**Hand-over after the visit to the regional aids service**

The service lends powered wheelchairs to people who can hardly use their arms. It wants a wheelchair-mounted assistive arm with six axes and a two-finger gripper, so that a user can drink, open a door or pick up a dropped phone alone. The service owns the arms and pays for every repair. Its workshop must be able to change wearing parts and motors with hand tools. We expect 100 a year.

- **Work:** 1.5 kg at 900 mm from the shoulder, with the hand moving at 0.15 m/s or more. It grips things up to 80 mm wide with 20 N at each finger. The wrist bends 90 degrees to either side, and the hand turns without end, for caps and taps.
- **Size:** the fixed part stands out no more than 90 mm from the chair's side, because of doorways. Between elbow and hand nothing is thicker than 80 mm, as it works in front of the face. The whole kit weighs 12 kg at most.
- **Chair:** 24 V battery, 143 W rated draw. The frame takes M6 screws in pairs, 16 mm apart, in faces that look forwards or backwards.
- **People:** a stop switch cuts all drives. The arm keeps its pose without power, gives way when pushed, and still knows its pose afterwards. Gaps keep out a 12 mm test finger. The user steers with a keypad and reads a simple sign on the arm.
- **Surroundings:** rain, food and daily knocks.

This is a premium product: dependability comes before price. We have our own machining, sheet-metal, printing and assembly shops, and regular suppliers for castings, forgings, mouldings, profiles, gears, springs, surface treatment and electronics.

# The design

## What 1.5 kg at 900 mm asks

The payload alone gives 1.5 × 9.81 × 0.9 = 13 Nm at the shoulder. I allow 14 Nm for the links, so 27 Nm. The same sum gives about 11 Nm at the elbow and 2.7 Nm at the wrist. To grip the payload by friction, two fingers at 20 N need a coefficient of 14.7 / 40 = 0.37, which calls for rubber pads.

I divide the reach into 400 mm upper arm, 330 mm forearm and 170 mm to the grasp. The forearm lies 74 mm beside the upper arm, so the two fold past each other.

## Where seven motors go

| Choice | Alternative | Why it loses |
|---|---|---|
| All motors in the column; shafts, gears and belts carry motion outward | Motors at the joints | One 0.36 kg motor at 0.40 m and four, 0.66 kg together, at about 0.7 m add 6 Nm at the shoulder, before any saving on shafts, and the gripper's wires must cross an endless turn |
| Nested shafts | Pull cables | They wind up when the hand turns without end |
| No-back locks in six gearheads; the grip's screw holds by itself | Brakes | Motors standing back to back take 108 + 79 of the 209 mm between decks; leads need the remaining 22 mm |
| Slip clutch on each drive | Current limit alone | A locked gearhead cannot yield to a push, whatever its current |

The column is 80 mm wide. Its 76.6 mm inside just takes 72-tooth, module 1 wheels of 74 mm. Three large motors hang from the upper deck and four small ones stand on the lower.

## Six shafts up the column, five through the shoulder

Tubes of 25, 20, 15, 11 and 8 mm and a 5 mm rod turn inside each other in polymer bushes. Mitre gears turn the corner at the shoulder. Five belts run side by side in the 68 mm upper arm, and four drives continue through the elbow. At the wrist, bevel gears pass roll and grip across the bend axis on idlers.

The shoulder's mitre pair hands its whole torque on to the base, so both get the same drive. The idlers load the bend with twice the hand's twist: 2.7 + 2 × 2 = 6.7 Nm.

## Torque, axis by axis

The spur stage multiplies by 72/17 = 4.24.

| Axis | Needed, Nm | Rated / slips at joint, Nm | Gearhead gives at wheel, Nm | Main bearings |
|---|---|---|---|---|
| Base | 27 | 32 / 39 | 8 × 4.24 = 33.9 | two 6810, 30 mm between centres: 27 / 0.030 = 0.9 kN |
| Shoulder | 27 | 32 / 39 | 33.9 | two 6808 |
| Elbow | 11 | 15 / 19 | 33.9 | two 6907; the belts put an estimated 3.3 kN on the outer, of 7.2 kN static |
| Forearm roll | 2.7 | 3.5 / 4.9 | 2 × 4.24 = 8.5 | two 6805 |
| Bend | 6.7 | 7 / 9 | 8.5, doubled at the wrist | two 686 |
| Hand roll | 2, the payload 136 mm off axis | 2 / 2.8 | 8.5 | 688 and a bush |
| Grip screw | 0.12 | 0.12 / 0.16 | 0.5, from 10 W at 5,700 rpm | thrust ball bearing |

The surplus at the outer drives is for friction in meshes, belts and bushes. At 15 deg/s the shoulder motor turns 2.5 × 4.24 × 285 = 3,000 rpm.

## Giving way without losing the pose

Bronze washers slip between steel plates. A large washer holds 2 × 0.1 × 940 N × 12.25 mm = 2.3 Nm, or 9.7 Nm at the wheel; four give 39 Nm. A locknut sets the springs. An absolute encoder reads each pinion after its clutch, so a push does not lose the position.

## The hand

An M5 screw pulls a nut, which swings two parallel-link fingers through disc springs. About 270 N of thrust gives 270 × 11.5 × cos 19° / (2 × 72) = 20 N a finger when closed, the weakest position. The links are 72 mm long and swing 38.5 degrees: 2 × 72 × sin 38.5° = 90 mm of opening.

## What 100 a year allows

| Pieces | Material | Process and what it asks |
|---|---|---|
| Column shell, wrist sleeve | aluminium 6063-T6 | Extruded; one section each, ends machined |
| Knuckles, elbow head | aluminium A356 | Sand-cast round one core, then bored |
| Decks, head, foot, turret plate, shoulder block | aluminium 6061-T6 | Milled; a deck's motor and bearing seats in one set-up |
| Arm tubes | aluminium 6061-T6 | Drawn tube, ends bored for bonded spigots |
| Hubs, pulleys, larger nested tubes | aluminium 7075-T6 | Turned, then slotted or grooved |
| Small shafts | steel 42CrMo4, C45 | Turned |
| Pinions, spur wheels | steel 16MnCr5 | Turned, hobbed, case-hardened |
| Palm, finger links, tips | aluminium 7075-T6 | Milled, pivots reamed |
| Clutch plates, discs, washers | stainless 304, spring steel, phosphor bronze | Laser-cut; splines broached, lugs milled |
| Turret cover, hatch, joint caps | ASA | Printed and painted; no mould to pay off |
| Chair mount | aluminium 5052-H32 | Laser-cut, two bends |

Gear motors, bevel gears, bearings, belts, encoders, keypad and stop switch are bought.

## Wires that stay in the column

Motor and encoder leads stay in the column, with two boards on the spines between the decks. Only the display's leads cross a joint, through a slip ring between the base bearings. One 7 mm cable brings 24 V, the stop loop and CAN. Deck and shell slots are open at the edge, so leads go in with their plugs on.

## Building and mending it

1. Build the turret with its column shafts, then lower the shoulder cartridge into mesh at 45 degrees.
2. Hang head, decks, motors, clutches and wheels beneath; clamp the shell with four tie rods.
3. Fit the upper arm and elbow, then pulleys and belts lane by lane through the knuckles' open backs.
4. Build the forearm from the hand up and plug it in.
5. Slide the shell off again to set the clutches, then close the column.

Belts, clutches and motors come out without breaking a bonded joint. Mitre gears are bonded, so a worn one means a new shaft assembly.

## Check against the brief

| Target | Verdict |
|---|---|
| 1.5 kg at 900 mm | To be tested: every rating covers its need, with nothing to spare at hand roll and grip and 7 against 6.7 Nm at the bend, but friction on the way is an estimate |
| 0.15 m/s | Met at full reach: 15 deg/s at 900 mm is 0.24 m/s. Within 570 mm, base or shoulder alone is slower; at 450 mm the base must turn at 19 deg/s, its motor at 3,800 rpm, which is still to be proved |
| 80 mm, 20 N grip | Opening met, 90 mm; force to be tested |
| Bend 90 degrees, endless hand | Endless turn met: no wire crosses the hand. Bend to be tested with the wrist boot on; without it, 105 each way to stops |
| 90 mm beside the chair | 80 mm, with the column's long side along the chair: met if the gap between them stays within 10 mm, to be checked on the chair's frame |
| 80 mm from elbow to hand | Met without the wrist boot: 69 mm across the wrist's corners, 70 mm round the elbow's ring; to be checked with the boot bunched up in a full bend |
| 12 kg | Met: budget 9.35 kg; the pieces add up to an estimated 10.8 kg, with most of the excess in the column |
| 24 V, 143 W | To be tested: motors at rating take an estimated 137 W, which leaves 6 W for boards, encoders, keypad and display, not yet added up. All current limits together reach 7.7 A, above the 7.5 A fuse, so the control must cap their sum |
| M6 pairs, 16 mm | Met by the mount. It comes with four M6 × 16 screws, a pair for each upright, which reach 11 mm into the frame, and with two M8 × 25 bolts for the foot, whose flange nuts span its 9 mm slots |
| Stop, holding, yielding, pose | Provided; to be tested |
| 12 mm finger | Missed between forearm and upper arm: the gap opens with the elbow, lets a finger in and, with the arm folded flat, would close to 74 − 34 − 26.5 = 13.5 mm at the tube and 74 − 34 − 34.5 = 5.5 mm at the wrist's corners. The control ends the fold at 165 degrees, which leaves √(74² + (194 × sin 15°)²) − 34 − 34.5 = 21 mm where the wrist sleeve begins, 194 mm from the elbow. A push that slips the clutch can still fold the arm flat, so the elbow needs a fixed stop at that angle, and the squeeze on a thicker finger near the elbow has to be measured. Met at the wrist slot, 11 mm; the openings of palm and finger links are to be tested |
| Rain, food, knocks | Missed at the wrist, whose slot lets rain and crumbs in until a boot covers it, and in the palm, open round a plain steel screw that needs a shield or stainless steel. To be tested elsewhere: lip, gasket and pane protect column and turret, and a waterproof sound membrane, bonded inside the shell, covers the buzzer's three 2 mm holes |
| Workshop repair | Met for belts, clutches and motors; missed for the bonded gears and the bushes shut in between them. Question to the service: may we exchange the whole unit round a worn gear or bush, at a higher price per repair? |
| Keypad, sign | Provided: 16 keys of 14 mm, and a 5 × 7 dot display on the turret; users have to try both |
| 100 a year | Not shown until our shops' hours are added up. The extruder's smallest lot may exceed a year's need, 39 m for columns and 16 m for wrists, and has to be asked |
| Price | Not costed |

Hazards I don't accept:
- The wrist slot admits hair, crumbs and a child's finger. A flexible boot from wrist sleeve to neck must cover it, within the 80 mm limit. Its folds and its fixing at both ends have to be worked out; it may cost some of the bend's spare 15 degrees and 0.3 Nm, so both have to be tested.
- Slip force grows as the arm folds: 39 Nm is 43 N at 900 mm but 87 N at 450 mm. The control has yet to be made to lower the motors' current limits as the arm folds, to what pushes with 43 N at the hand, upward on top of the arm's weight and downward with the weight counted in, and to back off from what stops it; the push left at the face has to be measured. The clutches keep their setting, so pushing the folded arm away still takes 87 N at 450 mm; the service must say whether a carer can do that.

Trade-offs I accept:
- Clutch play of 0.12 degrees is 1.9 mm at full reach, before gear play.
- The belt arms share one 6 mm pin, at an estimated 450 MPa; hardened to 550 HV, it breaks near 1,800 MPa.

Still open:
- With dry bushes the forearm roll may keep only 3.7 Nm and the grip 0.13 Nm, barely above their ratings; both have to be measured.
- At 45 deg/s the bend motor runs at 9,500 rpm, which needs its maker's consent and an endurance test, or a slower bend.

The model that follows still lacks the wrist boot, the elbow stop and the grip screw's shield or stainless steel, which hold up its release; the bonded gears wait for the service's answer.

design.py (build123d, millimetres) builds the pieces and their assembly, and ends with product, the parts list, where each made piece names the folder of its shop programs. Its other words: bodies: what moves as one, the first standing still; joins: how the copies of a body hold; joints: a tree, each at 0 in the pose drawn; stops: copies that meet at the end of a range; loops: pins that close a linkage; couples: gears, screws, belts and cables; springs: their two ends; cables: drawn only; order: each copy with the way it comes from, and how far; show: about six seconds of the product at work; stands: false if it is held, hung or bolted down; mounted: what a wall, door or bench holds; beside: lies by the product; yearly: how many are made in a year; spec: the ratings, loads, sizes and flows of such a product; drives: what moves each axis; tools: tool points with their payload. Part 1 of 5:

FILE: design.py
"""Wheelchair-mounted assistive arm: six axes and a two-finger gripper, with all seven motors in the column."""

import math

from build123d import *


# ---------------------------------------------------------------- pose and skeleton
BASE_TURN, SHOULDER_LEAN, ELBOW_FOLD = -3, -5.5, -165
FOREARM_ROLL, WRIST_BEND, HAND_ROLL, FINGER_ANGLE = 8, 89, 0, 20
ELBOW_LIMIT, BEND_LIMIT, FINGER_LIMIT = 165, 105, 38.5  # the control ends the elbow's fold, to spare fingers beside the wrist
SHOULDER_Z, UPPER_Y, ELBOW_OFFSET = 440, 168, 74
UPPER_LENGTH, FOREARM_LENGTH, GRASP = 400, 330, 170

# ---------------------------------------------------------------- fits and threads
LEAD = 0.5  # lead-in of bores, seats and spigots
RUN = 0.04  # running play, taken off the shaft
TIGHT, BUSH_TIGHT = 0.02, 0.04  # press of metal, and of a plain bush
SNUG = 0.01  # light press of a bearing's seat, and of tongues that are drawn off again
SLIDE = 0.01  # play of a journal that its bearing is drawn off by hand
RELIEF_W, RELIEF_DEPTH = 1.6, 0.8  # groove at the end of a 1 mm thread
BOND = 0.1  # glue line, on the diameter
PITCH = {2: 0.4, 2.5: 0.45, 3: 0.5, 4: 0.7, 5: 0.8}
CLEAR = {3: 3.4, 4: 4.5, 5: 5.5}
SUNK_HEAD, POINT_CHAMFER = 2.24, 0.11  # ISO 10642 head, and the chamfer of a screw's point, times the thread
BEARINGS = {686: (6, 13, 5), 688: (8, 16, 5), 6800: (10, 19, 5), 6802: (15, 24, 5), 6805: (25, 37, 7), 6808: (40, 52, 7), 6810: (50, 65, 7), 6902: (15, 28, 7), 6907: (35, 55, 10)}
THIN = 7  # width of the 68xx bearings from 20 mm up, and of the 6902
NARROW = 5  # width of the smaller ones
SHIMS, SHIM_T = {"Mesh shim": (15, 18), "Preload shim": (35, 41)}, 0.5  # bore and outside; the thickness is chosen at assembly
E_CLIPS = {"E-clip": (4, 9, 0.7), "Pulley clip": (3.2, 7, 0.6)}  # DIN 6799: groove, outside, thickness

# ---------------------------------------------------------------- column
COLUMN_W, COLUMN_R, COLUMN_H = 80, 70, 397
SHELL_WALL, SHELL_PLAY = 1.7, 0.6
SEAM_Y, SEAM_W, SEAM_DEPTH = 50, 1.6, 0.5  # the line down the shell's sides, beside each corner
TIE_X, TIE_Y, TIE_D, TIE_L, SLEEVE_NUT_D, SLEEVE_NUT_L = 34.2, 54, 4, 390, 5.6, 14  # four rods clamp the shell between head and foot
SOUND_D, SOUND_Z, SOUND_PITCH = 2, 236.5, 4  # three holes in front of the buzzer
MEMBRANE_D, MEMBRANE_T = 18, 0.2  # covers them from inside, and clears the decks as the shell slides on
FOOT_FLOOR, FOOT_LIP, FOOT_T, FOOT_BOSS = 3, 4, 6.5, 10.5
MOUNT_SPAN, KEYHOLE_D, KEYHOLE_SLIDE, KEYHOLE_SHANK, KEYHOLE_HEAD = 40, 16, 13, 8.5, 13.4  # for the chair mount's two ISO 4017 M8 bolts
HEAD_LIP, HEAD_PLATE_Z, HEAD_BOSS_Z, HEAD_BOSS_R = 4, 388, 355, 35.5
RAIN_LIP_T, RAIN_LIP_H, RAIN_GAP = 1.5, 2, 0.5  # stands in a groove of the turret plate
BRUSH_Y = 36
HEAD_LOBE = [(37.7, 43, 4), (26, 51, 8), (9, 51, 8), (9, BRUSH_Y, 5)]  # round a bracket's post and a pinion's bearing
HEAD_POCKET = (30, 19, 372)  # inner corner of the lightening pocket above each post
BASE_BEARING_Z = (353, 383)
BRUSH_D, BRUSH_SEAT, SLIP_RING_Z, SLIP_RING_D, SLIP_RING_L = 12, 3, 371, 55, 12
GROMMET_D, GROMMET_MOUTH, MAIN_CABLE_D = 12, 10, 7
GROMMET_Z = FOOT_LIP + GROMMET_D / 2
DECK_T, UPPER_DECK_Z, LOWER_DECK_Z = 6, 291, 82  # the faces that the gearheads bear on
BEARING_DECK_Z, BEARING_DECK_T, BEARING_DECK_L, BEARING_DECK_BOSS, STEADY_PIN_X = 22, 3, 104, 13.5, 29
SENSOR_WAY_Y, MAIN_WAY_Y, DECK_CABLE_D, DECK_CABLE_SLOT = 61, 45, 11, 8
# Two brackets hang the upper deck from the head. Each has a foot between two clutch drums, and two posts beside the wheels, whose wings reach over the drums.
BRACKET_X, BRACKET_FOOT_Y, BRACKET_WING_Y, BRACKET_FOOT_Z, BRACKET_WING_Z = 17.5, 29, 41.5, 323.5, 328
BRACKET_BAY, BRACKET_WEB, BRACKET_GAP = 27, 2.5, 0.7
THROUGH_SCREW, WING_SCREW, FOOT_SCREW, HEAD_DOWEL, DECK_DOWEL = (34, 24.5), (30.5, 31.5), (22, 18), (33.8, 37.7), (29.5, 18)
PILLAR_D, PILLAR_HOLE, PILLAR_THREAD, PILLAR_AT = 10, 4.1, 11.5, (32, 28)
PILLAR_L = LOWER_DECK_Z - DECK_T - BEARING_DECK_Z
SPINE_W, SPINE_WAIST, SPINE_T, SPINE_Y, SPINE_SCREW_X = 28, 14, 6.35, 19, 8
SPINE_L = UPPER_DECK_Z - LOWER_DECK_Z
BOARD_W, BOARD_L, BOARD_T, BOARD_R, BOARD_HOLES = 48, 190, 1.6, 2, (-88, -36, 36, 88)
# where each drive's channel lies along its board, where the sockets stand, and how high their plugs reach
CHANNELS = {"base": 74, "shoulder": 50, "elbow": 74, "forearm": -50, "bend": -50, "roll": -74, "grip": -74}
SOCKET_X, SOCKET_H, EDGE_SOCKET_Y, EDGE_SOCKET_H, BRUSH_SOCKET_Y = 15, 7, -14.5, 3.7, 52
SOCKET_PEG_X, SOCKET_PEG_Y = 19.3, 5.35  # Micro-Fit 3.0 headers
SENSOR_D, SENSOR_L, SENSOR_GAP, SENSOR_PLUG_Z, SENSOR_PLUG_D = 16, 9, 1, 5.5, 6  # an absolute encoder at the end of each pinion
MAGNET_D, MAGNET_T, CARRIER_D, CARRIER_H, CARRIER_STEM = 5, 1, 7, 3.5, (4, 3)  # a brass carrier holds its magnet 2.5 off the steel, for about 50 mT at the chip

# ---------------------------------------------------------------- drives
MODULE, WHEEL_TEETH, PINION_TEETH, BACKLASH = 1, 72, 17, 0.06
WHEEL_R, PINION_R = MODULE * (WHEEL_TEETH + 2) / 2, MODULE * (PINION_TEETH + 2) / 2
CENTRES = MODULE * (WHEEL_TEETH + PINION_TEETH) / 2
SPUR_RATIO = WHEEL_TEETH / PINION_TEETH
STATION = 26  # degrees between a drive and the column's long axis
# gearhead d, l; motor d, l; encoder d, l; shaft d; pilot d; screw circle; cross pin d, l
LARGE_MOTOR = dict(gear=(32, 50), motor=(26, 48), encoder=(22, 10), shaft=8, pilot=18, circle=26, pin=(3, 18))
SMALL_MOTOR = dict(gear=(26, 36), motor=(22, 34), encoder=(16, 9), shaft=6, pilot=12, circle=20, pin=(2, 14))
MOTOR_SHAFT_L, PILOT_L, CROSS_PIN_Z = 20, 2, 9
# Each drive slips in a greased multi-plate clutch. The hub on the gearhead turns the bronze washers; plates, discs, springs and nut sit on the pinion's shaft.
# washer outside, inside; the slots for its lugs: number, width; the hub's rim and its slots' floor; pinion shaft: shank, thread and pitch, journal; the locknut's diameter
CLUTCHES = {"Large": dict(washer=(31, 18), lugs=(6, 6.4), rim=(31, 23), shank=14, thread=(12, 1), journal=12, nut=22),
            "Small": dict(washer=(20, 13), lugs=(4, 4.8), rim=(29.5, 21.5), shank=12, thread=(10, 0.75), journal=8, nut=18)}
# Plates and discs are splined on the pinion's shaft. Spline and lugs together leave 0.12 degrees of play at the wheel, 2 mm at full reach.
FLUTES, FLUTE_R, FLUTE_DEPTH, SPLINE_PLAY, LUG_PLAY, LUG_RELIEF = 8, 2.5, 0.9, 0.03, 0.05, 1
LOCKNUT_H, LOCKNUT_SLOT = 4, (3, 2)  # as DIN 981, KM 1 and KM 0
LOCK_SCREW, LOCK_SCREW_ANGLE = (2, 4), 45  # a brass-tipped set screw between two slots locks the nut on its thread
HUB_FLOOR, HUB_FLOOR_T, HUB_WALL, CLUTCH_PLAY = 13, 1.5, 1.4, 0.3
FRICTION_T, CLUTCH_DISC_T, CLUTCH_PLATE_T = 0.76, 0.61, 2.66
# outside, bore and thickness of a leaf; free and pressed height of the stack. Three discs in series give 940 N (1.9 MPa) and 230 N, the grip's wave spring 41 N.
# At a friction of 0.1, each washer then holds 9.7, 1.6 and 0.29 N m at the wheel; the nut sets each drive's own figure.
CLUTCH_SPRINGS = {"Large": (28, 12.2, 1, 5.85, 4.5), "Small": (20, 10.2, 0.5, 3.45, 2.4), "Grip": (18, 12, 0.2, 7, 4)}
NEEDLE_D, NEEDLE_L = 16, 10  # HK1210
# drive: its deck, its bearing from +X, and the number of its friction washers
DRIVES = {"base": ("upper", 270 + STATION, 4), "shoulder": ("upper", 90 - STATION, 4), "elbow": ("upper", 90 + STATION, 3),
          "forearm": ("lower", 90 - STATION, 4), "bend": ("lower", 90 + STATION, 5), "roll": ("lower", 270 - STATION, 4), "grip": ("lower", 270 + STATION, 1)}
# from the gearhead's face to the wheel, and the wheel's width; its pinion is wider by PINION_OVER on each side
LEVELS = {"base": (53, 8), "shoulder": (42.5, 9), "elbow": (34, 7), "forearm": (32, 5), "bend": (39, 5), "roll": (46, 5), "grip": (53, 5)}
PINION_OVER = 0.5

# ---------------------------------------------------------------- nested shafts, innermost first
NEST = ("grip", "roll", "bend", "forearm", "elbow", "shoulder")
NEST_D = dict(zip(NEST, (5, 8, 11, 15, 20, 25)))
NEST_BORE = dict(zip(NEST, (0, 6, 9, 12, 16, 21)))
NEST_SEAT = dict(zip(NEST, (4, 7.5, 10.5, 14.5, 19.5, 24.5)))  # at each end
# Each tube ends in four slots, and each gear, wheel and pulley has four tongues in them; the solid rod has a flat. Retaining compound takes up the play,
# but for the wheels and pulleys of the four inner shafts: these push on, with a loose thrust washer behind each, and the one on the rod holds the stack.
STACKED = NEST[:4]
NEST_SLOT = dict(zip(NEST[1:], (1.6, 2, 3, 4, 5)))
SEAT_FLAT, ROD_FLAT = 1.5, 2  # from the rod's axis to the flats on its seats, and to that for the grip wheel's set screw
TONGUE_ROOM, TONGUE_LIFT = 0.5, 0.15  # along the tube, to set its end float with a feeler; above the tube's bore, to clear the bush
GRIP_STUB, STUB_FLAT = 3, 1.1  # the seat of a grip pinion, and its flat
BUSH_L, BUSH_FLANGE, SLEEVE_BUSH_L = 6, 0.5, 8
NEST_SKIM, BUSH_SEAT_L = 0.2, 12  # bored out of each drawn tube's wall at both ends, to seat its bushes
# bevel gear: module, teeth, the mate's teeth, face width, apex to the web, apex to the hub's end
MITRES = dict(zip(NEST, ((1, 16, 16, 3.5, 6.2, 9.5), (1, 22, 22, 3.5, 10, 14), (1, 30, 30, 4.9, 14.5, 18.5),
                         (1, 36, 36, 3.5, 19, 24), (1.5, 30, 30, 5.6, 24.5, 31.5), (2, 28, 28, 7, 32, 40))))
WRIST_PINIONS = dict(zip(NEST, ((1, 10, 20, 3.5, 7.4, 10.7), (1, 15, 30, 4.8, 11.4, 15.7), (1, 20, 40, 4.8, 16.4, 20.7))))
WRIST_CROWNS = dict(zip(NEST, ((1, 20, 10, 3.5, 4.4, 7.9), (1, 30, 15, 4.8, 8, 14.5), (1, 40, 20, 4.8, 12.3, 15.3))))
WRIST_RATIO = 2
# spur wheel: hub below it, neck above it
WHEELS = dict(zip(NEST, ((6.5, 1.5), (0, 1.5), (0, 1.5), (0, 26), (4, 1), (0, 12.5))))
WHEEL_HUB, WHEEL_RIM_R, SPOKES, SPOKE_W = 3.5, 32, 4, {"upper": 5, "lower": 3.5}
BASE_WHEEL_WEB, BASE_WHEEL_CIRCLE, BASE_WHEEL_SPIGOT = 4, 43.5, 2
# pulley: pitch, teeth, belt width, flange diameter, and where it begins and ends across the upper arm.
# The flange is on the inner side, so a belt slides on from the knuckle's open back before the next pulley is fitted.
# At the clutches' settings the belts pull 15, 210, 240, 210 and 853 N, and are tensioned to half of that.
PULLEYS = dict(zip(NEST, ((3, 30, 4, 45, 20, 25), (3, 45, 6, 51, 12.5, 19.5), (3, 52, 6, 52, 5, 12), (3, 52, 6, 52, -2.5, 4.5), (5, 28, 15, 48, -19.5, -3))))
GT = {3: dict(line=0.38, groove=2, depth=1.2, back=1.25, flange=0.8), 5: dict(line=0.57, groove=3.2, depth=2, back=1.9, flange=1)}  # round-bottomed GT grooves
BELT_LENGTHS = dict(zip(NEST, (894, 942, 963, 963, 950)))
DRIVE_PULLEY_HUB, PULLEY_SPIGOT, PULLEY_WEB, PULLEY_CIRCLE, PULLEY_DOWEL_CIRCLE = 20, 1.5, 6, 21.5, 28  # of the elbow belt's two pulleys
# Each belt has a roller on an arm of its own, which a jack screw swings against it; 4 degrees take up about 1 mm of belt.
SWING_X, SWING_Z, SWING_PIN, SWING_L, SWING_R, SWING_PLAY, SWING_STEP = -10, 312, (6, 55), 26, 6, 0.2, 0.3
# arm: its roller, where it begins across the upper arm, its width, and the angle at which the belt is tight
SWINGS = dict(zip(NEST, ((6800, 19.1, 7.3, 15), (6800, 11.6, 7.3, 17), (6800, 4.1, 7.3, 10), (6800, -3.4, 7.3, 10), (6802, -18.2, 14.6, 22))))
TENSIONER_Z, TENSIONER_T, JACK_Z, HATCH_FLAT, HATCH_Y, HATCH_SCREW_Y = 304, 24, 324, 29, (-16, 27), 7

# ---------------------------------------------------------------- turret
PLATE_Z, PLATE_T, PLATE_EDGE = 398, 6, 0.8
TUBE_FLANGE_D, TUBE_FLANGE_T, TUBE_CIRCLE, TUBE_BEARING_Z = 68, 6.5, 58, 393
BLOCK_R, BLOCK_Y, BLOCK_SCREWS = 31.8, (46, 110), ((-22, 53), (-9, 61), (9, 61), (22, 53))
BLOCK_WINDOW, BLOCK_DOWELS = (36, 32), ((-18, 61), (18, 61))
TURRET_R, TURRET_WALL, NOSE_R, NOSE_ROUND = 34, 2, 63, 38
COVER_SCREW_Y, COVER_SCREW_Z = (70, 98), 411
DISPLAY_W, DISPLAY_T, DISPLAY_Y = 15, 5, 76
DISPLAY_Z = SHOULDER_Z + TURRET_R - 0.5 - DISPLAY_T
BEZEL_W, BEZEL_H, PANE_W, PANE_T = 23, 1.5, 19, 1
# The display's leads rise in the turret tube's wall, cross the plate in a covered groove, and go round the block in another, behind the gears.
WIRE_R, WIRE_ANGLE, WIRE_GROOVE, WIRE_DEPTH, WIRE_ARCH_Y, LEAD_COVER_W, LEAD_COVER_T = 22, 30, 3.2, 2.5, (54.5, 58.5), 7, 0.25
WIRE_X = BLOCK_R - WIRE_GROOVE / 2
GASKET_T, GASKET_SQUEEZED = 1, 0.7  # under the cover
RING_R, JOINT_GAP = 35, 1
RING_NUT_H, HUB_THREAD, HUB_BEARING_Y, HUB_BORE = 3.5, 39, 138.5, 34  # M39 x 1

# ---------------------------------------------------------------- upper arm
ARM_R, ARM_WALL, KNUCKLE_BALL, MOUTH, MOUTH_EDGE, STUB = 34, 1.5, 37, 40, 1, 45
KNUCKLE_WALL, MOUTH_D, MOUTH_DEPTH, SPIGOT_L = 4.5, 62, 20.5, 18
TUBE_SKIM = 0.3  # bored out of each drawn tube's wall where a spigot is bonded in
STUB_BORE, STUB_FLOOR, CLOCK_PIN = 61, 10, (3, 8)
KNUCKLE_SCREW_Y, KNUCKLE_SCREWS = 33, (-120, 0, 120)
CAP_BORE, CAP_T, CAP_ANGLE, CAP_END, CAP_CORNER, CAP_SCREW = 54, 1.5, 60, 37, 17, (11, 32)  # on the knuckles' backs

# ---------------------------------------------------------------- elbow and forearm
FOREARM_R, FOREARM_WALL, HEAD_FACE, HEAD_ROUND, HEAD_STUB = 26.5, 1.5, 6, 3, 46
HEAD_WALL, HEAD_FLOOR, HEAD_SKIRT_D, HEAD_PORT_D, HEAD_NOTCH, HEAD_SOCKET_D, HEAD_SOCKET_Z = 4.5, 20.5, 65, 40, (22, 28), 47, 32
ELBOW_BEARING_Y, ELBOW_BEARING_W = (25.5, 44), BEARINGS[6907][2]  # the five belts put 3.3 kN on the outer one, of 7.2 kN static rating
ELBOW_FLANGE_D, ELBOW_CIRCLE, ELBOW_SCREW_STEP = 60, 52, 40
ELBOW_FLANGE_Y = ELBOW_BEARING_Y[0] - 1
PLUG_END, PLUG_SCREW_Z, PLUG_SCREWS = 60, 40, (0, 90, 180)
COLLAR_START, COLLAR_END, COLLAR_R = 184, 192, 28.5
ROLL_BEARING_Z, ROLL_THREAD = (166, 185), 24  # M24 x 1

# ---------------------------------------------------------------- wrist, measured from the bend axis
SLEEVE_W, SLEEVE_D, SLEEVE_CORNER, SLEEVE_WALL, RIM_T = 60, 56, 16, 2.5, 2
SHIELD_T, SHIELD_GAP = 1.52, 0.48
RIM_Z = COLLAR_END + SHIELD_GAP + SHIELD_T - FOREARM_LENGTH
CHEEK_R, WINDOW_W, WINDOW_Z, CHEEK_CAP_D = 27, 46, -28, 26
CHEEK_BORE, SLEEVE_PLUG_T, BULKHEAD_Z, BULKHEAD_T = 14, 8, -96, 8
SLEEVE_SKIM = 0.4  # milled out of the sleeve from each end, up to the shoulders for bulkhead and steady
STEADY_Z, STEADY_T, JOURNAL_COLLAR = -28.5, 7.5, (18, 1)
DRUM_R, DRUM_HALF, DRUM_CORNER, SLOT_HALF = 26.5, 22.3, 12, 5.5  # the slot passes the shafts, but not a 12 mm test finger
DRUM_ROOM, CROWN_CIRCLE, DOWEL_R, DOWEL_ANGLE, DOWEL_D, DOWEL_L = 22.2, 22, 24.3, 36, 2.5, 24
AXLE_D, SPINDLE_D, FOOT_ANGLE, FOOT_HALF = 6, 8, 44, 7
STOP_LUG, STOP_Y, STOP_Z = (10, 4), 15, -21.5  # two lugs on the steady reach into the drum's slot, and stop the neck's foot short of the pinions
CROWN_BORES = dict(zip(NEST, (SPINDLE_D + 1, SPINDLE_D, 13)))  # the roll crown's hub reaches into the bend crown
NECK_D, NECK_END = 20, 43
NECK_BEARING_Z, NECK_BUSH_Z, NECK_BUSH_D, NECK_BUSH_L = 35.5, 16.5, 10, 10
BORE_RING, SHAFT_RING = (16.8, 1.75, 1.2), (7.6, 1, 0.8)  # snap rings SB 16 and SW 8: groove diameter, breadth, thickness

# ---------------------------------------------------------------- hand: x across the fingers, z along the roll axis
PALM = [(16, 44, 3), (33.5, 71, 4), (33.5, 78, 4), (18, 90.5, 3)]
PALM_HALF, PALM_ROOM = 11, 8
PALM_BACK, PALM_FRONT, PALM_SCREW, HAND_SPIGOT = 52, 86.7, (16, 58), 10
OUTER_PIVOT, INNER_PIVOT, LINK_L, PIN_D = (27.5, 74), (20, 78), 72, 3
KNUCKLE_PIN = (INNER_PIVOT[0] - OUTER_PIVOT[0], INNER_PIVOT[1] - OUTER_PIVOT[1])
LINK_PLAY, LINK_FLANGE, INNER_HALF, EYE_R, LINK_HOLES = 0.2, 2, 2.5, 3.4, (15, 29, 43, 57)
LINK_HALF = PALM_ROOM - LINK_PLAY
PHALANX_HALF = LINK_HALF - LINK_FLANGE - LINK_PLAY
PHALANX_WINDOW = ((-11, 15.5), (-12.5, 18), 5)  # its middle, one end, its width
TIP_PIVOT, TIP_HEEL, TIP_END, TIP_FLOOR, TIP_SWIVEL, PAD_T = (-17.5, 29), -12, 28, 6, 12, 1.5
TIP_FACE = OUTER_PIVOT[0] + TIP_PIVOT[0] - PAD_T
TIP_SPRING_Z, TIP_SPRING_D, TIP_SPRING_WIRE, TIP_SPRING_L, TIP_SPRING_FREE, TIP_SPRING_SEAT = -8.5, 3, 0.3, 6.5, 8.5, 0.6
LEVER_L, LEVER_HEAD, LEVER_MID = 11.5, 5, 19
CAGE_FRONT, CAGE_WINDOW, CAGE_WALL, NUT_L, GRIP_SPRING_L = 4.6, 10.4, 2.5, 6, 6.4  # the springs are 6.75 long when free
THRUST_BORE, THRUST_D, THRUST_T = 3, 8, 3.5  # F3-8M, between the screw's tip and the palm
SCREW_THREAD, SCREW_END = 56, PALM_FRONT - THRUST_T  # M5

# ---------------------------------------------------------------- what lies beside the arm: x, y, degrees
MOUNT_AT, KEYPAD_AT, SWITCH_AT, PLUG_AT, SOCKET_AT = (143, 204, 0), (214, 338, 0), (274, 130, 0), (52, -146, 45), (232, 195, 0)
FUSE_AT, TERMINALS_AT = (362, 73, -5), ((264, -81, 10), (313, 60, 15))
MOUNT_BOLTS_AT, MOUNT_NUTS_AT = ((-62, -30, 0), (-62, -10, 0)), ((-62, 10, 0), (-62, 30, 0))
FRAME_SCREWS_AT = ((-84, -30, 0), (-84, -10, 0), (-84, 10, 0), (-84, 30, 0))
MOUNT_BOLT, FRAME_SCREW = (8, 25), (6, 16)  # the bolt passes 6.5 of foot, 4.8 of mount and 8 of nut
MOUNT_L, MOUNT_W, MOUNT_H, MOUNT_T, MOUNT_BEND = 108, 50, 38, 4.76, 7.2
MOUNT_SLOT, LUG_FOOT, LUG_R, LUG_HOLES = (24, 9), 13, 11, ((-8, 27), (8, 27))
KEYPAD_W, KEYPAD_T, KEY_W, KEY_PITCH = 98, 14, 14, 19
SWITCH_D, SWITCH_H = 70, 16

RISE, HANG = (Align.CENTER, Align.CENTER, Align.MIN), (Align.CENTER, Align.CENTER, Align.MAX)


# ================================================================ sketches and features that many pieces share
def polar(r, degrees):
    return r * math.cos(math.radians(degrees)), r * math.sin(math.radians(degrees))


def facing(at, way):
    """The place of a hole or screw whose mouth is at `at` and looks along `way`."""
    return Location(Plane(at, z_dir=way))


def radial(r, degrees, z):
    return facing((*polar(r, degrees), z), (*polar(1, degrees), 0))


def circle_of(d, count, z, way=1, start=0):
    return [facing((*polar(d / 2, start + 360 * k / count), z), (0, 0, way)) for k in range(count)]


def outline(points, plane=Plane.XY):
    """A face through (x, y) corners. A third number rounds the corner by that radius or, if negative, chamfers it."""
    points = [p for p, q in zip(points, [*points[1:], points[0]]) if math.dist(p[:2], q[:2]) > 1e-6]
    corners = []
    for before, here, after in zip([points[-1], *points], points, [*points[1:], points[0]]):
        p, size = Vector(*here[:2]), here[2] if len(here) > 2 else 0
        a, b = (Vector(*before[:2]) - p).normalized(), (Vector(*after[:2]) - p).normalized()
        half = math.acos(max(-1, min(1, a.dot(b)))) / 2
        if size > 0:
            corners.append([p + a * size / math.tan(half), p + (a + b).normalized() * size * (1 / math.sin(half) - 1), p + b * size / math.tan(half)])
        else:
            corners.append([p - a * size, p - b * size] if size else [p])
    with BuildSketch(plane) as sketch:
        with BuildLine():
            for corner, following in zip(corners, [*corners[1:], corners[0]]):
                if len(corner) > 1:
                    (ThreePointArc if len(corner) == 3 else Line)(*corner)
                if (following[0] - corner[-1]).length > 1e-6:
                    Line(corner[-1], following[0])
        make_face()
    return sketch.sketch


def half_section(*points):
    """The (radius, z) section of a round piece."""
    return outline(list(points), Plane.XZ)


def both_sides(points):
    return [*points, *[(-p[0], *p[1:]) for p in reversed(points)]]


def four_of(x, y):
    return [(i * x, j * y) for i in (1, -1) for j in (1, -1)]


def drilled(d, depth):
    Cylinder(d / 2, depth, align=HANG, mode=Mode.SUBTRACT)


def tapped(d, depth):
    """A blind thread, with the core hole three pitches deeper."""
    drilled(d, depth)
    drilled(d - PITCH[d], depth + 3 * PITCH[d])


def countersunk(d, depth):
    drilled(CLEAR[d], depth)
    Cone(CLEAR[d] / 2, SUNK_HEAD * d / 2, (SUNK_HEAD * d - CLEAR[d]) / 2, align=HANG, mode=Mode.SUBTRACT)


def seat(d, depth):
    """A bored seat with its lead-in."""
    drilled(d, depth)
    Cone(d / 2, d / 2 + LEAD, LEAD, align=HANG, mode=Mode.SUBTRACT)


def flat(distance, z0, z1):
    """Mills a flat that looks along +X on a shaft along Z."""
    with Locations((distance + 2, 0, z0)):
        Box(4, 16, z1 - z0, align=RISE, mode=Mode.SUBTRACT)


def seat_l(drive):
    return MITRES[drive][5] - MITRES[drive][4]


def slots(drive, z0, z1):
    """Slots the end of a tube along Z crosswise."""
    with Locations((0, 0, z0)), PolarLocations(0, 2, angular_range=180):
        Box(NEST_D[drive] + 1, NEST_SLOT[drive], z1 - z0, align=RISE, mode=Mode.SUBTRACT)


def tongue_r(drive):
    return SEAT_FLAT if drive == "grip" else NEST_BORE[drive] / 2 + TONGUE_LIFT


def flatted_bore(d, distance, z):
    """The hole for a rod's end with a flat."""
    with BuildSketch(Plane.XY.offset(z)) as sketch:
        Circle(d / 2)
        with Locations((distance + RUN / 2, 0)):
            Rectangle(2, 2 * d, align=(Align.MIN, Align.CENTER), mode=Mode.SUBTRACT)
    return sketch.sketch


def tongued_bore(drive, z=0, push_fit=False):
    """The broached hole that fits a shaft's end: with a glue line, or with tongues that are pushed in without play."""
    if drive == "grip":
        return flatted_bore(NEST_SEAT[drive], SEAT_FLAT, z)
    with BuildSketch(Plane.XY.offset(z)) as sketch:
        Circle(NEST_SEAT[drive] / 2)
        with PolarLocations(0, 2, angular_range=180):
            Rectangle(NEST_D[drive], NEST_SLOT[drive] + (SNUG if push_fit else -RUN), mode=Mode.SUBTRACT)
        Circle(tongue_r(drive))
    return sketch.sketch


def tongue_l(drive):
    return seat_l(drive) - TONGUE_ROOM


def ring(bore, d, length, edge=0.2):
    with BuildPart() as part:
        revolve(half_section((bore / 2, 0, -edge), (d / 2, 0, -edge), (d / 2, length, -edge), (bore / 2, length, -edge)), Axis.Z)
    return part.part


def column_section(inset, z):
    with BuildSketch(Plane.XY.offset(z)) as sketch:
        Circle(COLUMN_R - inset)
        Rectangle(COLUMN_W - 2 * inset, 2 * COLUMN_R, mode=Mode.INTERSECT)
        fillet(sketch.vertices(), max(3 - inset, 1))
    return sketch.sketch


def sleeve_section(inset, z):
    with BuildSketch(Plane.XY.offset(z)) as sketch:
        RectangleRounded(SLEEVE_W - 2 * inset, SLEEVE_D - 2 * inset, SLEEVE_CORNER - inset)
    return sketch.sketch


def tooth_gap(module, teeth, backlash):
    """One gap of a 20 degree involute gear, on +X."""
    pitch, root = module * teeth / 2, module * (teeth / 2 - 1.25)
    base = pitch * math.cos(math.radians(20))
    low, high = max(base, root), pitch + 1.2 * module

    def involute(r):
        return math.sqrt(r * r / base / base - 1) - math.acos(base / r)

    flank = [polar(r, math.degrees((math.pi * module / 2 + backlash) / 2 / pitch + involute(r) - involute(pitch))) for r in (low, (2 * low + high) / 3, high)]
    other = [(x, -y) for x, y in flank]
    foot = flank[0][0] * root / low, flank[0][1] * root / low
    with BuildSketch() as sketch:
        with BuildLine():
            ThreePointArc(*flank)
            ThreePointArc(*other)
            Line(flank[2], other[2])
            Polyline(flank[0], *([foot, (foot[0], -foot[1])] if low > root else []), other[0])
        make_face()
    return sketch.sketch


def tooth_gaps(teeth, z=0):
    gap = tooth_gap(MODULE, teeth, BACKLASH).face()
    return [Pos(0, 0, z) * Rot(0, 0, 360 * k / teeth) * gap for k in range(teeth)]


def station(drive):
    return polar(CENTRES, DRIVES[drive][1])


def clutch_size(drive):
    return "Large" if DRIVES[drive][0] == "upper" else "Small"


def motor_for(size):
    return LARGE_MOTOR if size == "Large" else SMALL_MOTOR


def wheel_top(drive):
    near, face = LEVELS[drive]
    return UPPER_DECK_Z + near + face if DRIVES[drive][0] == "upper" else LOWER_DECK_Z - near


def pulley_r(drive):
    pitch, teeth = PULLEYS[drive][:2]
    return round(pitch * teeth / math.pi / 2 - GT[pitch]["line"], 2)


def motor_screws(motor):
    return [polar(motor["circle"] / 2, 45 + 90 * k) for k in range(4)]


# ================================================================ column
INSIDE = SHELL_WALL + SHELL_PLAY
TIES, PILLARS = four_of(TIE_X, TIE_Y), four_of(*PILLAR_AT)
SHELL_TOP, HEAD_BORE = COLUMN_H - HEAD_LIP, TUBE_FLANGE_D + 1
STEADY_PINS, SPARE_STATION = [(-STEADY_PIN_X, 0), (STEADY_PIN_X, 0)], polar(CENTRES, 270 - STATION)
SPINE_SCREWS = [(x, y) for x in (-SPINE_SCREW_X, SPINE_SCREW_X) for y in (-SPINE_Y, SPINE_Y)]
GROMMET = facing((0, COLUMN_R, GROMMET_Z), (0, 1, 0))
BRUSH = facing((0, BRUSH_Y, SLIP_RING_Z), (0, 1, 0))


def deck_section():
    """What hangs inside the shell, clear of the tie rods."""
    with BuildSketch() as sketch:
        add(column_section(INSIDE, 0))
        side = 2 * ((TIE_X + TIE_Y) / math.sqrt(2) - TIE_D / 2 - SHELL_PLAY)
        Rectangle(side, side, rotation=45, mode=Mode.INTERSECT)
    return sketch.sketch


def shell_section():
    with BuildSketch(Plane.XY.offset(FOOT_LIP)) as section:
        add(column_section(0, 0))
        add(column_section(SHELL_WALL, 0), mode=Mode.SUBTRACT)
        with Locations(*four_of(COLUMN_W / 2 + SEAM_W / 2 - SEAM_DEPTH, SEAM_Y)):
            Circle(SEAM_W / 2, mode=Mode.SUBTRACT)
    return section.sketch


def make_column_shell():
    """Clamped between head and foot by the tie rods, it carries the arm; the drive frame only hangs in it."""
    with BuildPart() as part:
        extrude(shell_section(), SHELL_TOP - FOOT_LIP, dir=(0, 0, 1))
        with Locations(GROMMET):  # open below, so that the main cable is laid in with its plugs on
            drilled(GROMMET_D, 2 * SHELL_WALL)
        with Locations((0, COLUMN_R, GROMMET_Z)):
            Box(GROMMET_MOUTH, 4 * SHELL_WALL, GROMMET_D, align=HANG, mode=Mode.SUBTRACT)
        with Locations(*[facing((-COLUMN_W / 2, k * SOUND_PITCH, SOUND_Z), (-1, 0, 0)) for k in (-1, 0, 1)]):
            drilled(SOUND_D, 2 * SHELL_WALL)
    return part.part


def keyholes(width, z):
    with BuildSketch(Plane.XY.offset(z)) as sketch:
        with GridLocations(0, MOUNT_SPAN, 1, 2):
            SlotCenterPoint((-KEYHOLE_SLIDE / 2, 0), (width / 2 - KEYHOLE_SHANK / 2, 0), width)
            with Locations((-KEYHOLE_SLIDE, 0)):
                Circle(KEYHOLE_D / 2)
    return sketch.sketch


def make_foot_plate():
    """The arm is set down over the mount's two bolt heads and slid into the keyholes, which hold it while the nuts are tightened."""
    with BuildPart() as part:
        extrude(column_section(0, 0), FOOT_LIP)
        chamfer(part.edges().group_by(Axis.Z)[-1], LEAD)
        extrude(column_section(INSIDE, FOOT_LIP), FOOT_T - FOOT_LIP)
        with BuildSketch(Plane.XY.offset(FOOT_FLOOR)):  # lightening pockets, with room for the encoders and the strain relief
            with GridLocations(0, 88, 1, 2):
                RectangleRounded(58, 26, 8)
            RectangleRounded(44, 14, 6)
            with Locations((0, COLUMN_R - SHELL_WALL)):
                RectangleRounded(18, 24, 4, align=(Align.CENTER, Align.MAX))
        extrude(amount=FOOT_T, mode=Mode.SUBTRACT)
        with BuildSketch(Plane.XY.offset(FOOT_T)):  # keeps the bolt heads from turning
            with GridLocations(0, MOUNT_SPAN, 1, 2):
                RectangleRounded(KEYHOLE_D + 8, KEYHOLE_D + 4, 4)
        extrude(amount=FOOT_BOSS - FOOT_T)
        extrude(keyholes(KEYHOLE_HEAD, FOOT_T), FOOT_BOSS, mode=Mode.SUBTRACT)
        extrude(keyholes(KEYHOLE_SHANK, 0), FOOT_T, mode=Mode.SUBTRACT)
        with Locations(*[(*p, FOOT_T) for p in STEADY_PINS]):
            drilled(4 - TIGHT, FOOT_T)
        with Locations(*[facing((*p, 0), (0, 0, -1)) for p in TIES]):
            drilled(SLEEVE_NUT_D + 0.2, FOOT_T)
            Cone(0, SUNK_HEAD * TIE_D / 2, SUNK_HEAD * TIE_D / 2, align=HANG, mode=Mode.SUBTRACT)
    return part.part


def make_column_head():
    journals = [station(drive) for drive in DRIVES if DRIVES[drive][0] == "upper"]
    (low, high), (pocket_x, pocket_y, pocket_z), sensor_z = BASE_BEARING_Z, HEAD_POCKET, HEAD_BOSS_Z + NEEDLE_L + CARRIER_H + SENSOR_GAP
    with BuildPart() as part:
        extrude(column_section(0, SHELL_TOP), HEAD_LIP)
        extrude(column_section(INSIDE, HEAD_PLATE_Z), SHELL_TOP - HEAD_PLATE_Z)
        extrude(outline(both_sides([*[(x, -y, r) for x, y, r in reversed(HEAD_LOBE)], *HEAD_LOBE]), Plane.XY.offset(HEAD_BOSS_Z)), HEAD_PLATE_Z - HEAD_BOSS_Z, dir=(0, 0, 1))
        with Locations((0, 0, low)):
            Cylinder(HEAD_BOSS_R, HEAD_BOSS_Z - low, align=RISE)
        with Locations((0, 0, COLUMN_H)):
            Cylinder(HEAD_BORE / 2 + RAIN_LIP_T, RAIN_LIP_H, align=RISE)
        with Locations((0, 0, COLUMN_H + RAIN_LIP_H)):
            drilled(HEAD_BORE, COLUMN_H + RAIN_LIP_H - high - THIN)
            drilled(BEARINGS[6810][1] - 4, COLUMN_H + RAIN_LIP_H - low)
        with Locations((0, 0, high + THIN), facing((0, 0, low), (0, 0, -1))):
            seat(BEARINGS[6810][1] - SNUG, THIN)
        with Locations(*[facing((*p, HEAD_BOSS_Z), (0, 0, -1)) for p in journals]):
            seat(NEEDLE_D, sensor_z + SENSOR_L - HEAD_BOSS_Z)
        with Locations(*[facing((x, math.copysign(HEAD_LOBE[1][1], y), sensor_z + SENSOR_PLUG_Z), (0, y, 0)) for x, y in journals]):
            drilled(SENSOR_PLUG_D, 8)
        with Locations(facing((*SPARE_STATION, HEAD_BOSS_Z), (0, 0, -1))):  # lightens the lobe that has no pinion
            drilled(NEEDLE_D + 2, HEAD_PLATE_Z - HEAD_BOSS_Z)
        for side in (-1, 1):
            with BuildSketch(Plane.YZ.offset(side * pocket_x)):
                with Locations((0, (pocket_z + HEAD_PLATE_Z) / 2)), GridLocations(2 * pocket_y + COLUMN_R, 0, 2, 1):
                    RectangleRounded(COLUMN_R, HEAD_PLATE_Z - pocket_z, 5)
            extrude(amount=side * COLUMN_W, mode=Mode.SUBTRACT)
        with Locations(*[facing((*p, HEAD_BOSS_Z), (0, 0, -1)) for p in four_of(*THROUGH_SCREW) + four_of(*WING_SCREW)]):
            tapped(4, 12.5)
        with Locations(*[facing((*p, HEAD_BOSS_Z), (0, 0, -1)) for p in four_of(*HEAD_DOWEL)]):
            drilled(4 + TIGHT, 7.5)
        with Locations(*[(*p, COLUMN_H) for p in TIES]):
            drilled(TIE_D, COLUMN_H - HEAD_PLATE_Z)
        with Locations(BRUSH * Pos(0, 0, 2)):
            drilled(BRUSH_D, BRUSH_SEAT + 2)
            drilled(BRUSH_D - 3, 10)
    return part.part


def make_deck_bracket():
    """Dowelled and screwed to head and deck, the pair takes the 700 N with which the three main pinions push the deck sideways.."""
    bottom, wall, bay, pinions = UPPER_DECK_Z + DECK_T, COLUMN_W / 2 - INSIDE, BRACKET_BAY / 2, [station("base"), station("shoulder")]
    edge = [(BRACKET_FOOT_Y, bottom), (BRACKET_FOOT_Y, BRACKET_WING_Z), (BRACKET_WING_Y, BRACKET_WING_Z), (BRACKET_WING_Y, HEAD_BOSS_Z), (bay, HEAD_BOSS_Z), (bay, BRACKET_FOOT_Z)]
    with BuildPart() as part:
        extrude(outline(both_sides(edge), Plane.YZ.offset(BRACKET_X)), wall - BRACKET_X, dir=(1, 0, 0))
        with Locations((0, 0, BRACKET_FOOT_Z)):
            Cylinder(WHEEL_R + BRACKET_GAP, HEAD_BOSS_Z - BRACKET_FOOT_Z, align=RISE, mode=Mode.SUBTRACT)
        with Locations(*[(*p, bottom) for p in pinions]):
            Cylinder(drum_r("Large") + BRACKET_GAP, BRACKET_WING_Z - bottom, align=RISE, mode=Mode.SUBTRACT)
            Cylinder(PINION_R + BRACKET_GAP, HEAD_BOSS_Z - bottom, align=RISE, mode=Mode.SUBTRACT)
        with BuildSketch(Plane.XY.offset(bottom)):
            RectangleRounded(2 * (wall - BRACKET_WEB), BRACKET_BAY, 5)
        extrude(amount=BRACKET_FOOT_Z - bottom, mode=Mode.SUBTRACT)
        with Locations(*[(*p, HEAD_BOSS_Z) for p in four_of(*THROUGH_SCREW)[:2] + four_of(*WING_SCREW)[:2]]):
            drilled(CLEAR[4], HEAD_BOSS_Z - bottom)
        with Locations(*[(*p, HEAD_BOSS_Z) for p in four_of(*HEAD_DOWEL)[:2]], facing((*DECK_DOWEL, bottom), (0, 0, -1))):
            drilled(4 - TIGHT, 8)
        with Locations(*[facing((*p, bottom), (0, 0, -1)) for p in four_of(*FOOT_SCREW)[:2]]):
            tapped(4, 11.5)
    return part.part


def cable_ways(deck):
    return [-SENSOR_WAY_Y, SENSOR_WAY_Y, *([MAIN_WAY_Y] if deck == "lower" else [])]


def motor_deck(name, motor):
    """The gearheads bear on z = 0, the gears lie above. The cable ways are open to the edge, so that leads go in with their plugs on."""
    drives = [drive for drive in DRIVES if DRIVES[drive][0] == name]
    with BuildPart() as part:
        extrude(deck_section(), DECK_T)
        with BuildSketch():
            with Locations((-25, 0), (25, 0)):
                RectangleRounded(17, BRACKET_BAY if name == "upper" else 40, 6)
            for y in cable_ways(name):
                SlotCenterPoint((0, y + math.copysign(15, y)), (0, y), DECK_CABLE_SLOT)
                with Locations((0, y)):
                    Circle(DECK_CABLE_D / 2)
        extrude(amount=DECK_T, mode=Mode.SUBTRACT)
        with Locations(*[facing((*station(drive), 0), (0, 0, -1)) for drive in drives]):
            seat(motor["pilot"], DECK_T)
        with Locations(*[(*station(drive), DECK_T) for drive in drives]):
            with Locations(*motor_screws(motor)):
                countersunk(3, DECK_T)
        with Locations(*[(*p, DECK_T) for p in SPINE_SCREWS]):
            countersunk(3, DECK_T)
        with Locations((0, 0, DECK_T)):
            drilled(21, DECK_T)
            if name == "lower":
                seat(BEARINGS[6802][1] - SNUG, NARROW)
        if name == "lower":
            with Locations(*[(*p, DECK_T) for p in PILLARS]):
                drilled(PILLAR_HOLE, DECK_T)
        else:
            with Locations(*[(*p, DECK_T) for p in four_of(*THROUGH_SCREW) + four_of(*FOOT_SCREW)]):
                drilled(CLEAR[4], DECK_T)
            with PolarLocations(0, 2), Locations((*DECK_DOWEL, DECK_T)):
                drilled(4 + TIGHT, DECK_T)
            with Locations((*SPARE_STATION, DECK_T)):  # lightening hole
                drilled(motor["circle"], DECK_T)
    return part.part


def make_upper_deck():
    return motor_deck("upper", LARGE_MOTOR)


def make_lower_deck():
    return motor_deck("lower", SMALL_MOTOR)


def make_bearing_deck():
    """Carries the outer bearings and the encoders of the four lower pinions; two pins in the foot steady the drive frame by it."""
    journals = [station(drive) for drive in DRIVES if DRIVES[drive][0] == "lower"]
    web, bottom = BEARING_DECK_Z - BEARING_DECK_T, BEARING_DECK_Z - BEARING_DECK_BOSS
    with BuildPart() as part:
        with BuildSketch(Plane.XY.offset(web)):
            RectangleRounded(COLUMN_W - 2 * INSIDE, BEARING_DECK_L, 18)
            RectangleRounded(46, 54, 10, mode=Mode.SUBTRACT)
            SlotCenterPoint((0, MAIN_WAY_Y + 10), (0, MAIN_WAY_Y), DECK_CABLE_D, mode=Mode.SUBTRACT)
        extrude(amount=BEARING_DECK_T)
        with BuildSketch(Plane.XY.offset(bottom)):
            with Locations(*journals):
                Circle(SENSOR_D / 2 + 2.2)
            with Locations(*STEADY_PINS):
                Circle(4.5)
        extrude(amount=web - bottom)
        with Locations(*[(*p, BEARING_DECK_Z) for p in journals]):
            seat(BEARINGS[688][1] - SNUG, NARROW)
            drilled(BEARINGS[688][1] - 2, BEARING_DECK_BOSS)
        with Locations(*[facing((*p, bottom), (0, 0, -1)) for p in journals]):
            seat(SENSOR_D, BEARING_DECK_BOSS - NARROW - CARRIER_H - SENSOR_GAP)
        with Locations(*[(*p, BEARING_DECK_Z) for p in PILLARS + STEADY_PINS]):
            drilled(PILLAR_HOLE, BEARING_DECK_BOSS)
    return part.part


def make_lower_pillar():
    with BuildPart() as part:
        revolve(half_section((0, 0), (PILLAR_D / 2, 0, -0.3), (PILLAR_D / 2, PILLAR_L, -0.3), (0, PILLAR_L)), Axis.Z)
        with Locations(facing((0, 0, 0), (0, 0, -1)), (0, 0, PILLAR_L)):
            tapped(4, PILLAR_THREAD)
        with Locations(radial(PILLAR_D / 2, 0, PILLAR_L / 2)):  # for a tommy bar
            drilled(3, PILLAR_D)
    return part.part


def make_spine():
    """Joins the two decks and carries a board on each edge. It lies along Y."""
    pad, waist, end = SPINE_W / 2, SPINE_WAIST / 2, SPINE_L / 2
    edge = [(pad, -end, 0), (pad, BOARD_HOLES[0] + 4, 1), (waist, BOARD_HOLES[0] + 8, 2)]
    for y in BOARD_HOLES[1:-1]:
        edge += [(waist, y - 8, 2), (pad, y - 4, 1), (pad, y + 4, 1), (waist, y + 8, 2)]
    edge += [(waist, BOARD_HOLES[-1] - 8, 2), (pad, BOARD_HOLES[-1] - 4, 1), (pad, end, 0)]
    with BuildPart() as part:
        extrude(outline(both_sides(edge)), SPINE_T, dir=(0, 0, 1))
        with Locations(*[facing((side * pad, y, SPINE_T / 2), (side, 0, 0)) for side in (-1, 1) for y in BOARD_HOLES]):
            tapped(3, 7.5)
        with Locations(*[facing((x, side * end, SPINE_T / 2), (0, side, 0)) for side in (-1, 1) for x in (-SPINE_SCREW_X, SPINE_SCREW_X)]):
            tapped(3, 7.5)
    return part.part


def board(pegs):
    """The bare board; its parts stand on +Z, and Y runs up the column. pegs: (side, offset) of the holes for its edge sockets."""
    with BuildPart() as part:
        with BuildSketch():
            RectangleRounded(BOARD_W, BOARD_L, BOARD_R)
            with Locations(*[(x, y) for x in (-SPINE_Y, SPINE_Y) for y in BOARD_HOLES]):
                Circle(1.6, mode=Mode.SUBTRACT)
            with Locations(*[(side * SOCKET_PEG_X, EDGE_SOCKET_Y + offset) for side, offset in pegs]):
                Circle(1.5, mode=Mode.SUBTRACT)
        extrude(amount=BOARD_T)
    return part.part


def make_driver_board():
    return board([(-1, 0)])


def make_control_board():
    return board([(1, 0), (-1, -SOCKET_PEG_Y), (-1, SOCKET_PEG_Y)])


# ================================================================ slip clutches and spur gears
PINION_Z = HUB_FLOOR + BUSH_FLANGE


def drum_r(size):
    return CLUTCHES[size]["washer"][0] / 2 + CLUTCH_PLAY + HUB_WALL

def clutch_hub(size):
    """A slotted drum, pinned to the gearhead's shaft; z is counted from the gearhead's face. Its nose runs in a bush of the deck, which takes the tooth force.
    The clutch is set in place: a pin through the hole in the drum holds the locknut by a slot, while the joint, and with it the pinion, is turned by hand."""
    motor, clutch = motor_for(size), CLUTCHES[size]
    bore, nose, boss, room = motor["shaft"] / 2, motor["pilot"] / 2 - 1 - RUN / 2, motor["pin"][1] / 2, clutch["washer"][0] / 2 + CLUTCH_PLAY
    (rim, slot_floor), (lugs, lug_w), under = clutch["rim"], clutch["lugs"], HUB_FLOOR - HUB_FLOOR_T
    with BuildPart() as part:
        revolve(half_section((bore, PILOT_L + 0.5, -0.3), (nose, PILOT_L + 0.5, -0.3), (nose, DECK_T + 0.5), (boss, DECK_T + 0.5, -0.3), (boss, under), (room + HUB_WALL, under, -0.3),
                             (room + HUB_WALL, rim), (room, rim, -0.3), (room, HUB_FLOOR), (bore, HUB_FLOOR)), Axis.Z)
        with Locations((0, 0, slot_floor)), PolarLocations(room, lugs):
            Box(4 * HUB_WALL, lug_w, rim, align=RISE, mode=Mode.SUBTRACT)
        with Locations(radial(boss, 0, CROSS_PIN_Z)):
            drilled(*motor["pin"])
        with Locations(radial(drum_r(size), 0, PINION_Z + LOCKNUT_H / 2)):
            drilled(LOCKNUT_SLOT[0], 2 * HUB_WALL)
    return part.part


def make_large_clutch_hub():
    return clutch_hub("Large")


def make_small_clutch_hub():
    return clutch_hub("Small")


def lug_root(size):
    """Where the flank of the lug on +X meets the washer's rim."""
    half = (CLUTCHES[size]["lugs"][1] - LUG_PLAY) / 2
    return math.sqrt((CLUTCHES[size]["washer"][0] / 2) ** 2 - half ** 2), half


def friction_washer(size):
    """The lugs' flanks are milled to fit the drum's slots, and the cutter runs out in a relief."""
    (d, bore), lugs, (root, half) = CLUTCHES[size]["washer"], CLUTCHES[size]["lugs"][0], lug_root(size)
    with BuildPart() as part:
        with BuildSketch():
            Circle(d / 2)
            with PolarLocations(root, lugs), GridLocations(0, 2 * (half + LUG_RELIEF - 0.1), 1, 2):
                Circle(LUG_RELIEF, mode=Mode.SUBTRACT)
            with PolarLocations(d / 2, lugs):
                Rectangle(4 * HUB_WALL, 2 * half)
            Circle(drum_r(size), mode=Mode.INTERSECT)
            Circle(bore / 2, mode=Mode.SUBTRACT)
        extrude(amount=FRICTION_T)
    return part.part


def make_friction_washer():
    return friction_washer("Small")


def make_large_friction_washer():
    return friction_washer("Large")


def flutes(size, z=0, play=0):
    """The round-bottomed grooves of a pinion's spline."""
    with BuildSketch(Plane.XY.offset(z)) as sketch:
        with PolarLocations(CLUTCHES[size]["shank"] / 2 - FLUTE_DEPTH + FLUTE_R, FLUTES):
            Circle(FLUTE_R - play / 2)
    return sketch.sketch


def splined_hole(size):
    with BuildSketch() as hole:
        Circle((CLUTCHES[size]["shank"] + SPLINE_PLAY) / 2)
        add(flutes(size, play=SPLINE_PLAY), mode=Mode.SUBTRACT)
    return hole.sketch


def splined_disc(size, thickness):
    """Turns with the pinion's shaft, and slides along it."""
    with BuildPart() as part:
        with BuildSketch():
            Circle(CLUTCHES[size]["washer"][0] / 2)
            add(splined_hole(size), mode=Mode.SUBTRACT)
        extrude(amount=thickness)
    return part.part


def make_clutch_plate():
    return splined_disc("Small", CLUTCH_PLATE_T)


def make_large_clutch_plate():
    return splined_disc("Large", CLUTCH_PLATE_T)


def make_clutch_disc():
    return splined_disc("Small", CLUTCH_DISC_T)


def make_large_clutch_disc():
    return splined_disc("Large", CLUTCH_DISC_T)


def clutch_nut(size):
    """Sets the springs' force. Its set screw is tightened to 0.12 N m through the hole in the drum, once the clutch is set."""
    r, (width, depth) = CLUTCHES[size]["nut"] / 2, LOCKNUT_SLOT
    with BuildPart() as part:
        with BuildSketch():
            Circle(r)
            with PolarLocations(r, 4):
                Rectangle(2 * depth, width, mode=Mode.SUBTRACT)
            Circle(CLUTCHES[size]["thread"][0] / 2, mode=Mode.SUBTRACT)
        extrude(amount=LOCKNUT_H)
        with Locations(radial(r, LOCK_SCREW_ANGLE, LOCKNUT_H / 2)):
            drilled(LOCK_SCREW[0], r)
    return part.part


def make_clutch_nut():
    return clutch_nut("Small")


def make_large_clutch_nut():
    return clutch_nut("Large")


def spring_size(drive):
    return "Grip" if drive == "grip" else clutch_size(drive)


def clutch_pack(drive):
    """Where a drive's pack of plates, washers and discs begins and ends."""
    start, washers = PINION_Z + LOCKNUT_H + CLUTCH_SPRINGS[spring_size(drive)][4], DRIVES[drive][2]
    return start, start + 2 * CLUTCH_PLATE_T + washers * FRICTION_T + (washers - 1) * CLUTCH_DISC_T


def pinion_spline(drive):
    start, end = clutch_pack(drive)
    return start + 0.8, end


def pinion_teeth(drive):
    near, face = LEVELS[drive]
    return near - PINION_OVER, near + face + PINION_OVER


def pinion_journal(drive):
    """Its diameter, and where it begins and ends."""
    if DRIVES[drive][0] == "upper":
        return CLUTCHES["Large"]["journal"] - RUN, HEAD_BOSS_Z - UPPER_DECK_Z - 0.6, HEAD_BOSS_Z - UPPER_DECK_Z + NEEDLE_L
    return CLUTCHES["Small"]["journal"] - SLIDE, LOWER_DECK_Z - BEARING_DECK_Z, LOWER_DECK_Z - BEARING_DECK_Z + NARROW


def pinion(drive):
    """A hollow shaft, borne at both ends: on the gearhead's shaft by a bush, and by its journal, whose end takes the magnet's carrier. z is counted from the gearhead's face."""
    clutch, bore = CLUTCHES[clutch_size(drive)], motor_for(clutch_size(drive))["shaft"]
    thread, shank, spline, (start, end), (d, shoulder, top) = clutch["thread"][0] / 2, clutch["shank"] / 2, pinion_spline(drive), pinion_teeth(drive), pinion_journal(drive)
    with BuildPart() as part:
        revolve(half_section((0, PINION_Z), (thread, PINION_Z, -LEAD), (thread, spline[0]), (shank, spline[0], -0.3), (shank, start, 0.5), (PINION_R, start), (PINION_R, end), (shank, end, 0.5),
                             (shank, shoulder, -0.3), (d / 2, shoulder, 0.5 if DRIVES[drive][0] == "upper" else 0), (d / 2, top, -0.3), (0, top)), Axis.Z)
        extrude(tooth_gaps(PINION_TEETH, start), end - start, dir=(0, 0, 1), mode=Mode.SUBTRACT)
        extrude(flutes(clutch_size(drive), spline[0]), spline[1] - spline[0], dir=(0, 0, 1), mode=Mode.SUBTRACT)
        with Locations(facing((0, 0, PINION_Z), (0, 0, -1))):
            drilled(bore + 1, MOTOR_SHAFT_L + 1 - PINION_Z)
            drilled(bore, shoulder - 5 - PINION_Z)
        with Locations((0, 0, top)):
            drilled(CARRIER_STEM[0], CARRIER_STEM[1] + 0.5)
    return part.part


def make_magnet_carrier():
    """Its stem is bonded into the journal's end, at z = 0. Being brass, it keeps the steel from drawing the magnet's field away from the encoder."""
    stem, length, r = (CARRIER_STEM[0] - RUN) / 2, CARRIER_STEM[1], CARRIER_D / 2
    with BuildPart() as part:
        revolve(half_section((0, -length), (stem, -length, -0.3), (stem, 0), (r, 0), (r, CARRIER_H, -0.3), (0, CARRIER_H)), Axis.Z)
        with Locations((0, 0, CARRIER_H)):
            drilled(MAGNET_D + BOND, MAGNET_T)
    return part.part


def make_base_pinion():
    return pinion("base")


def make_shoulder_pinion():
    return pinion("shoulder")


def make_elbow_pinion():
    return pinion("elbow")


def make_forearm_pinion():
    return pinion("forearm")


def make_bend_pinion():
    return pinion("bend")
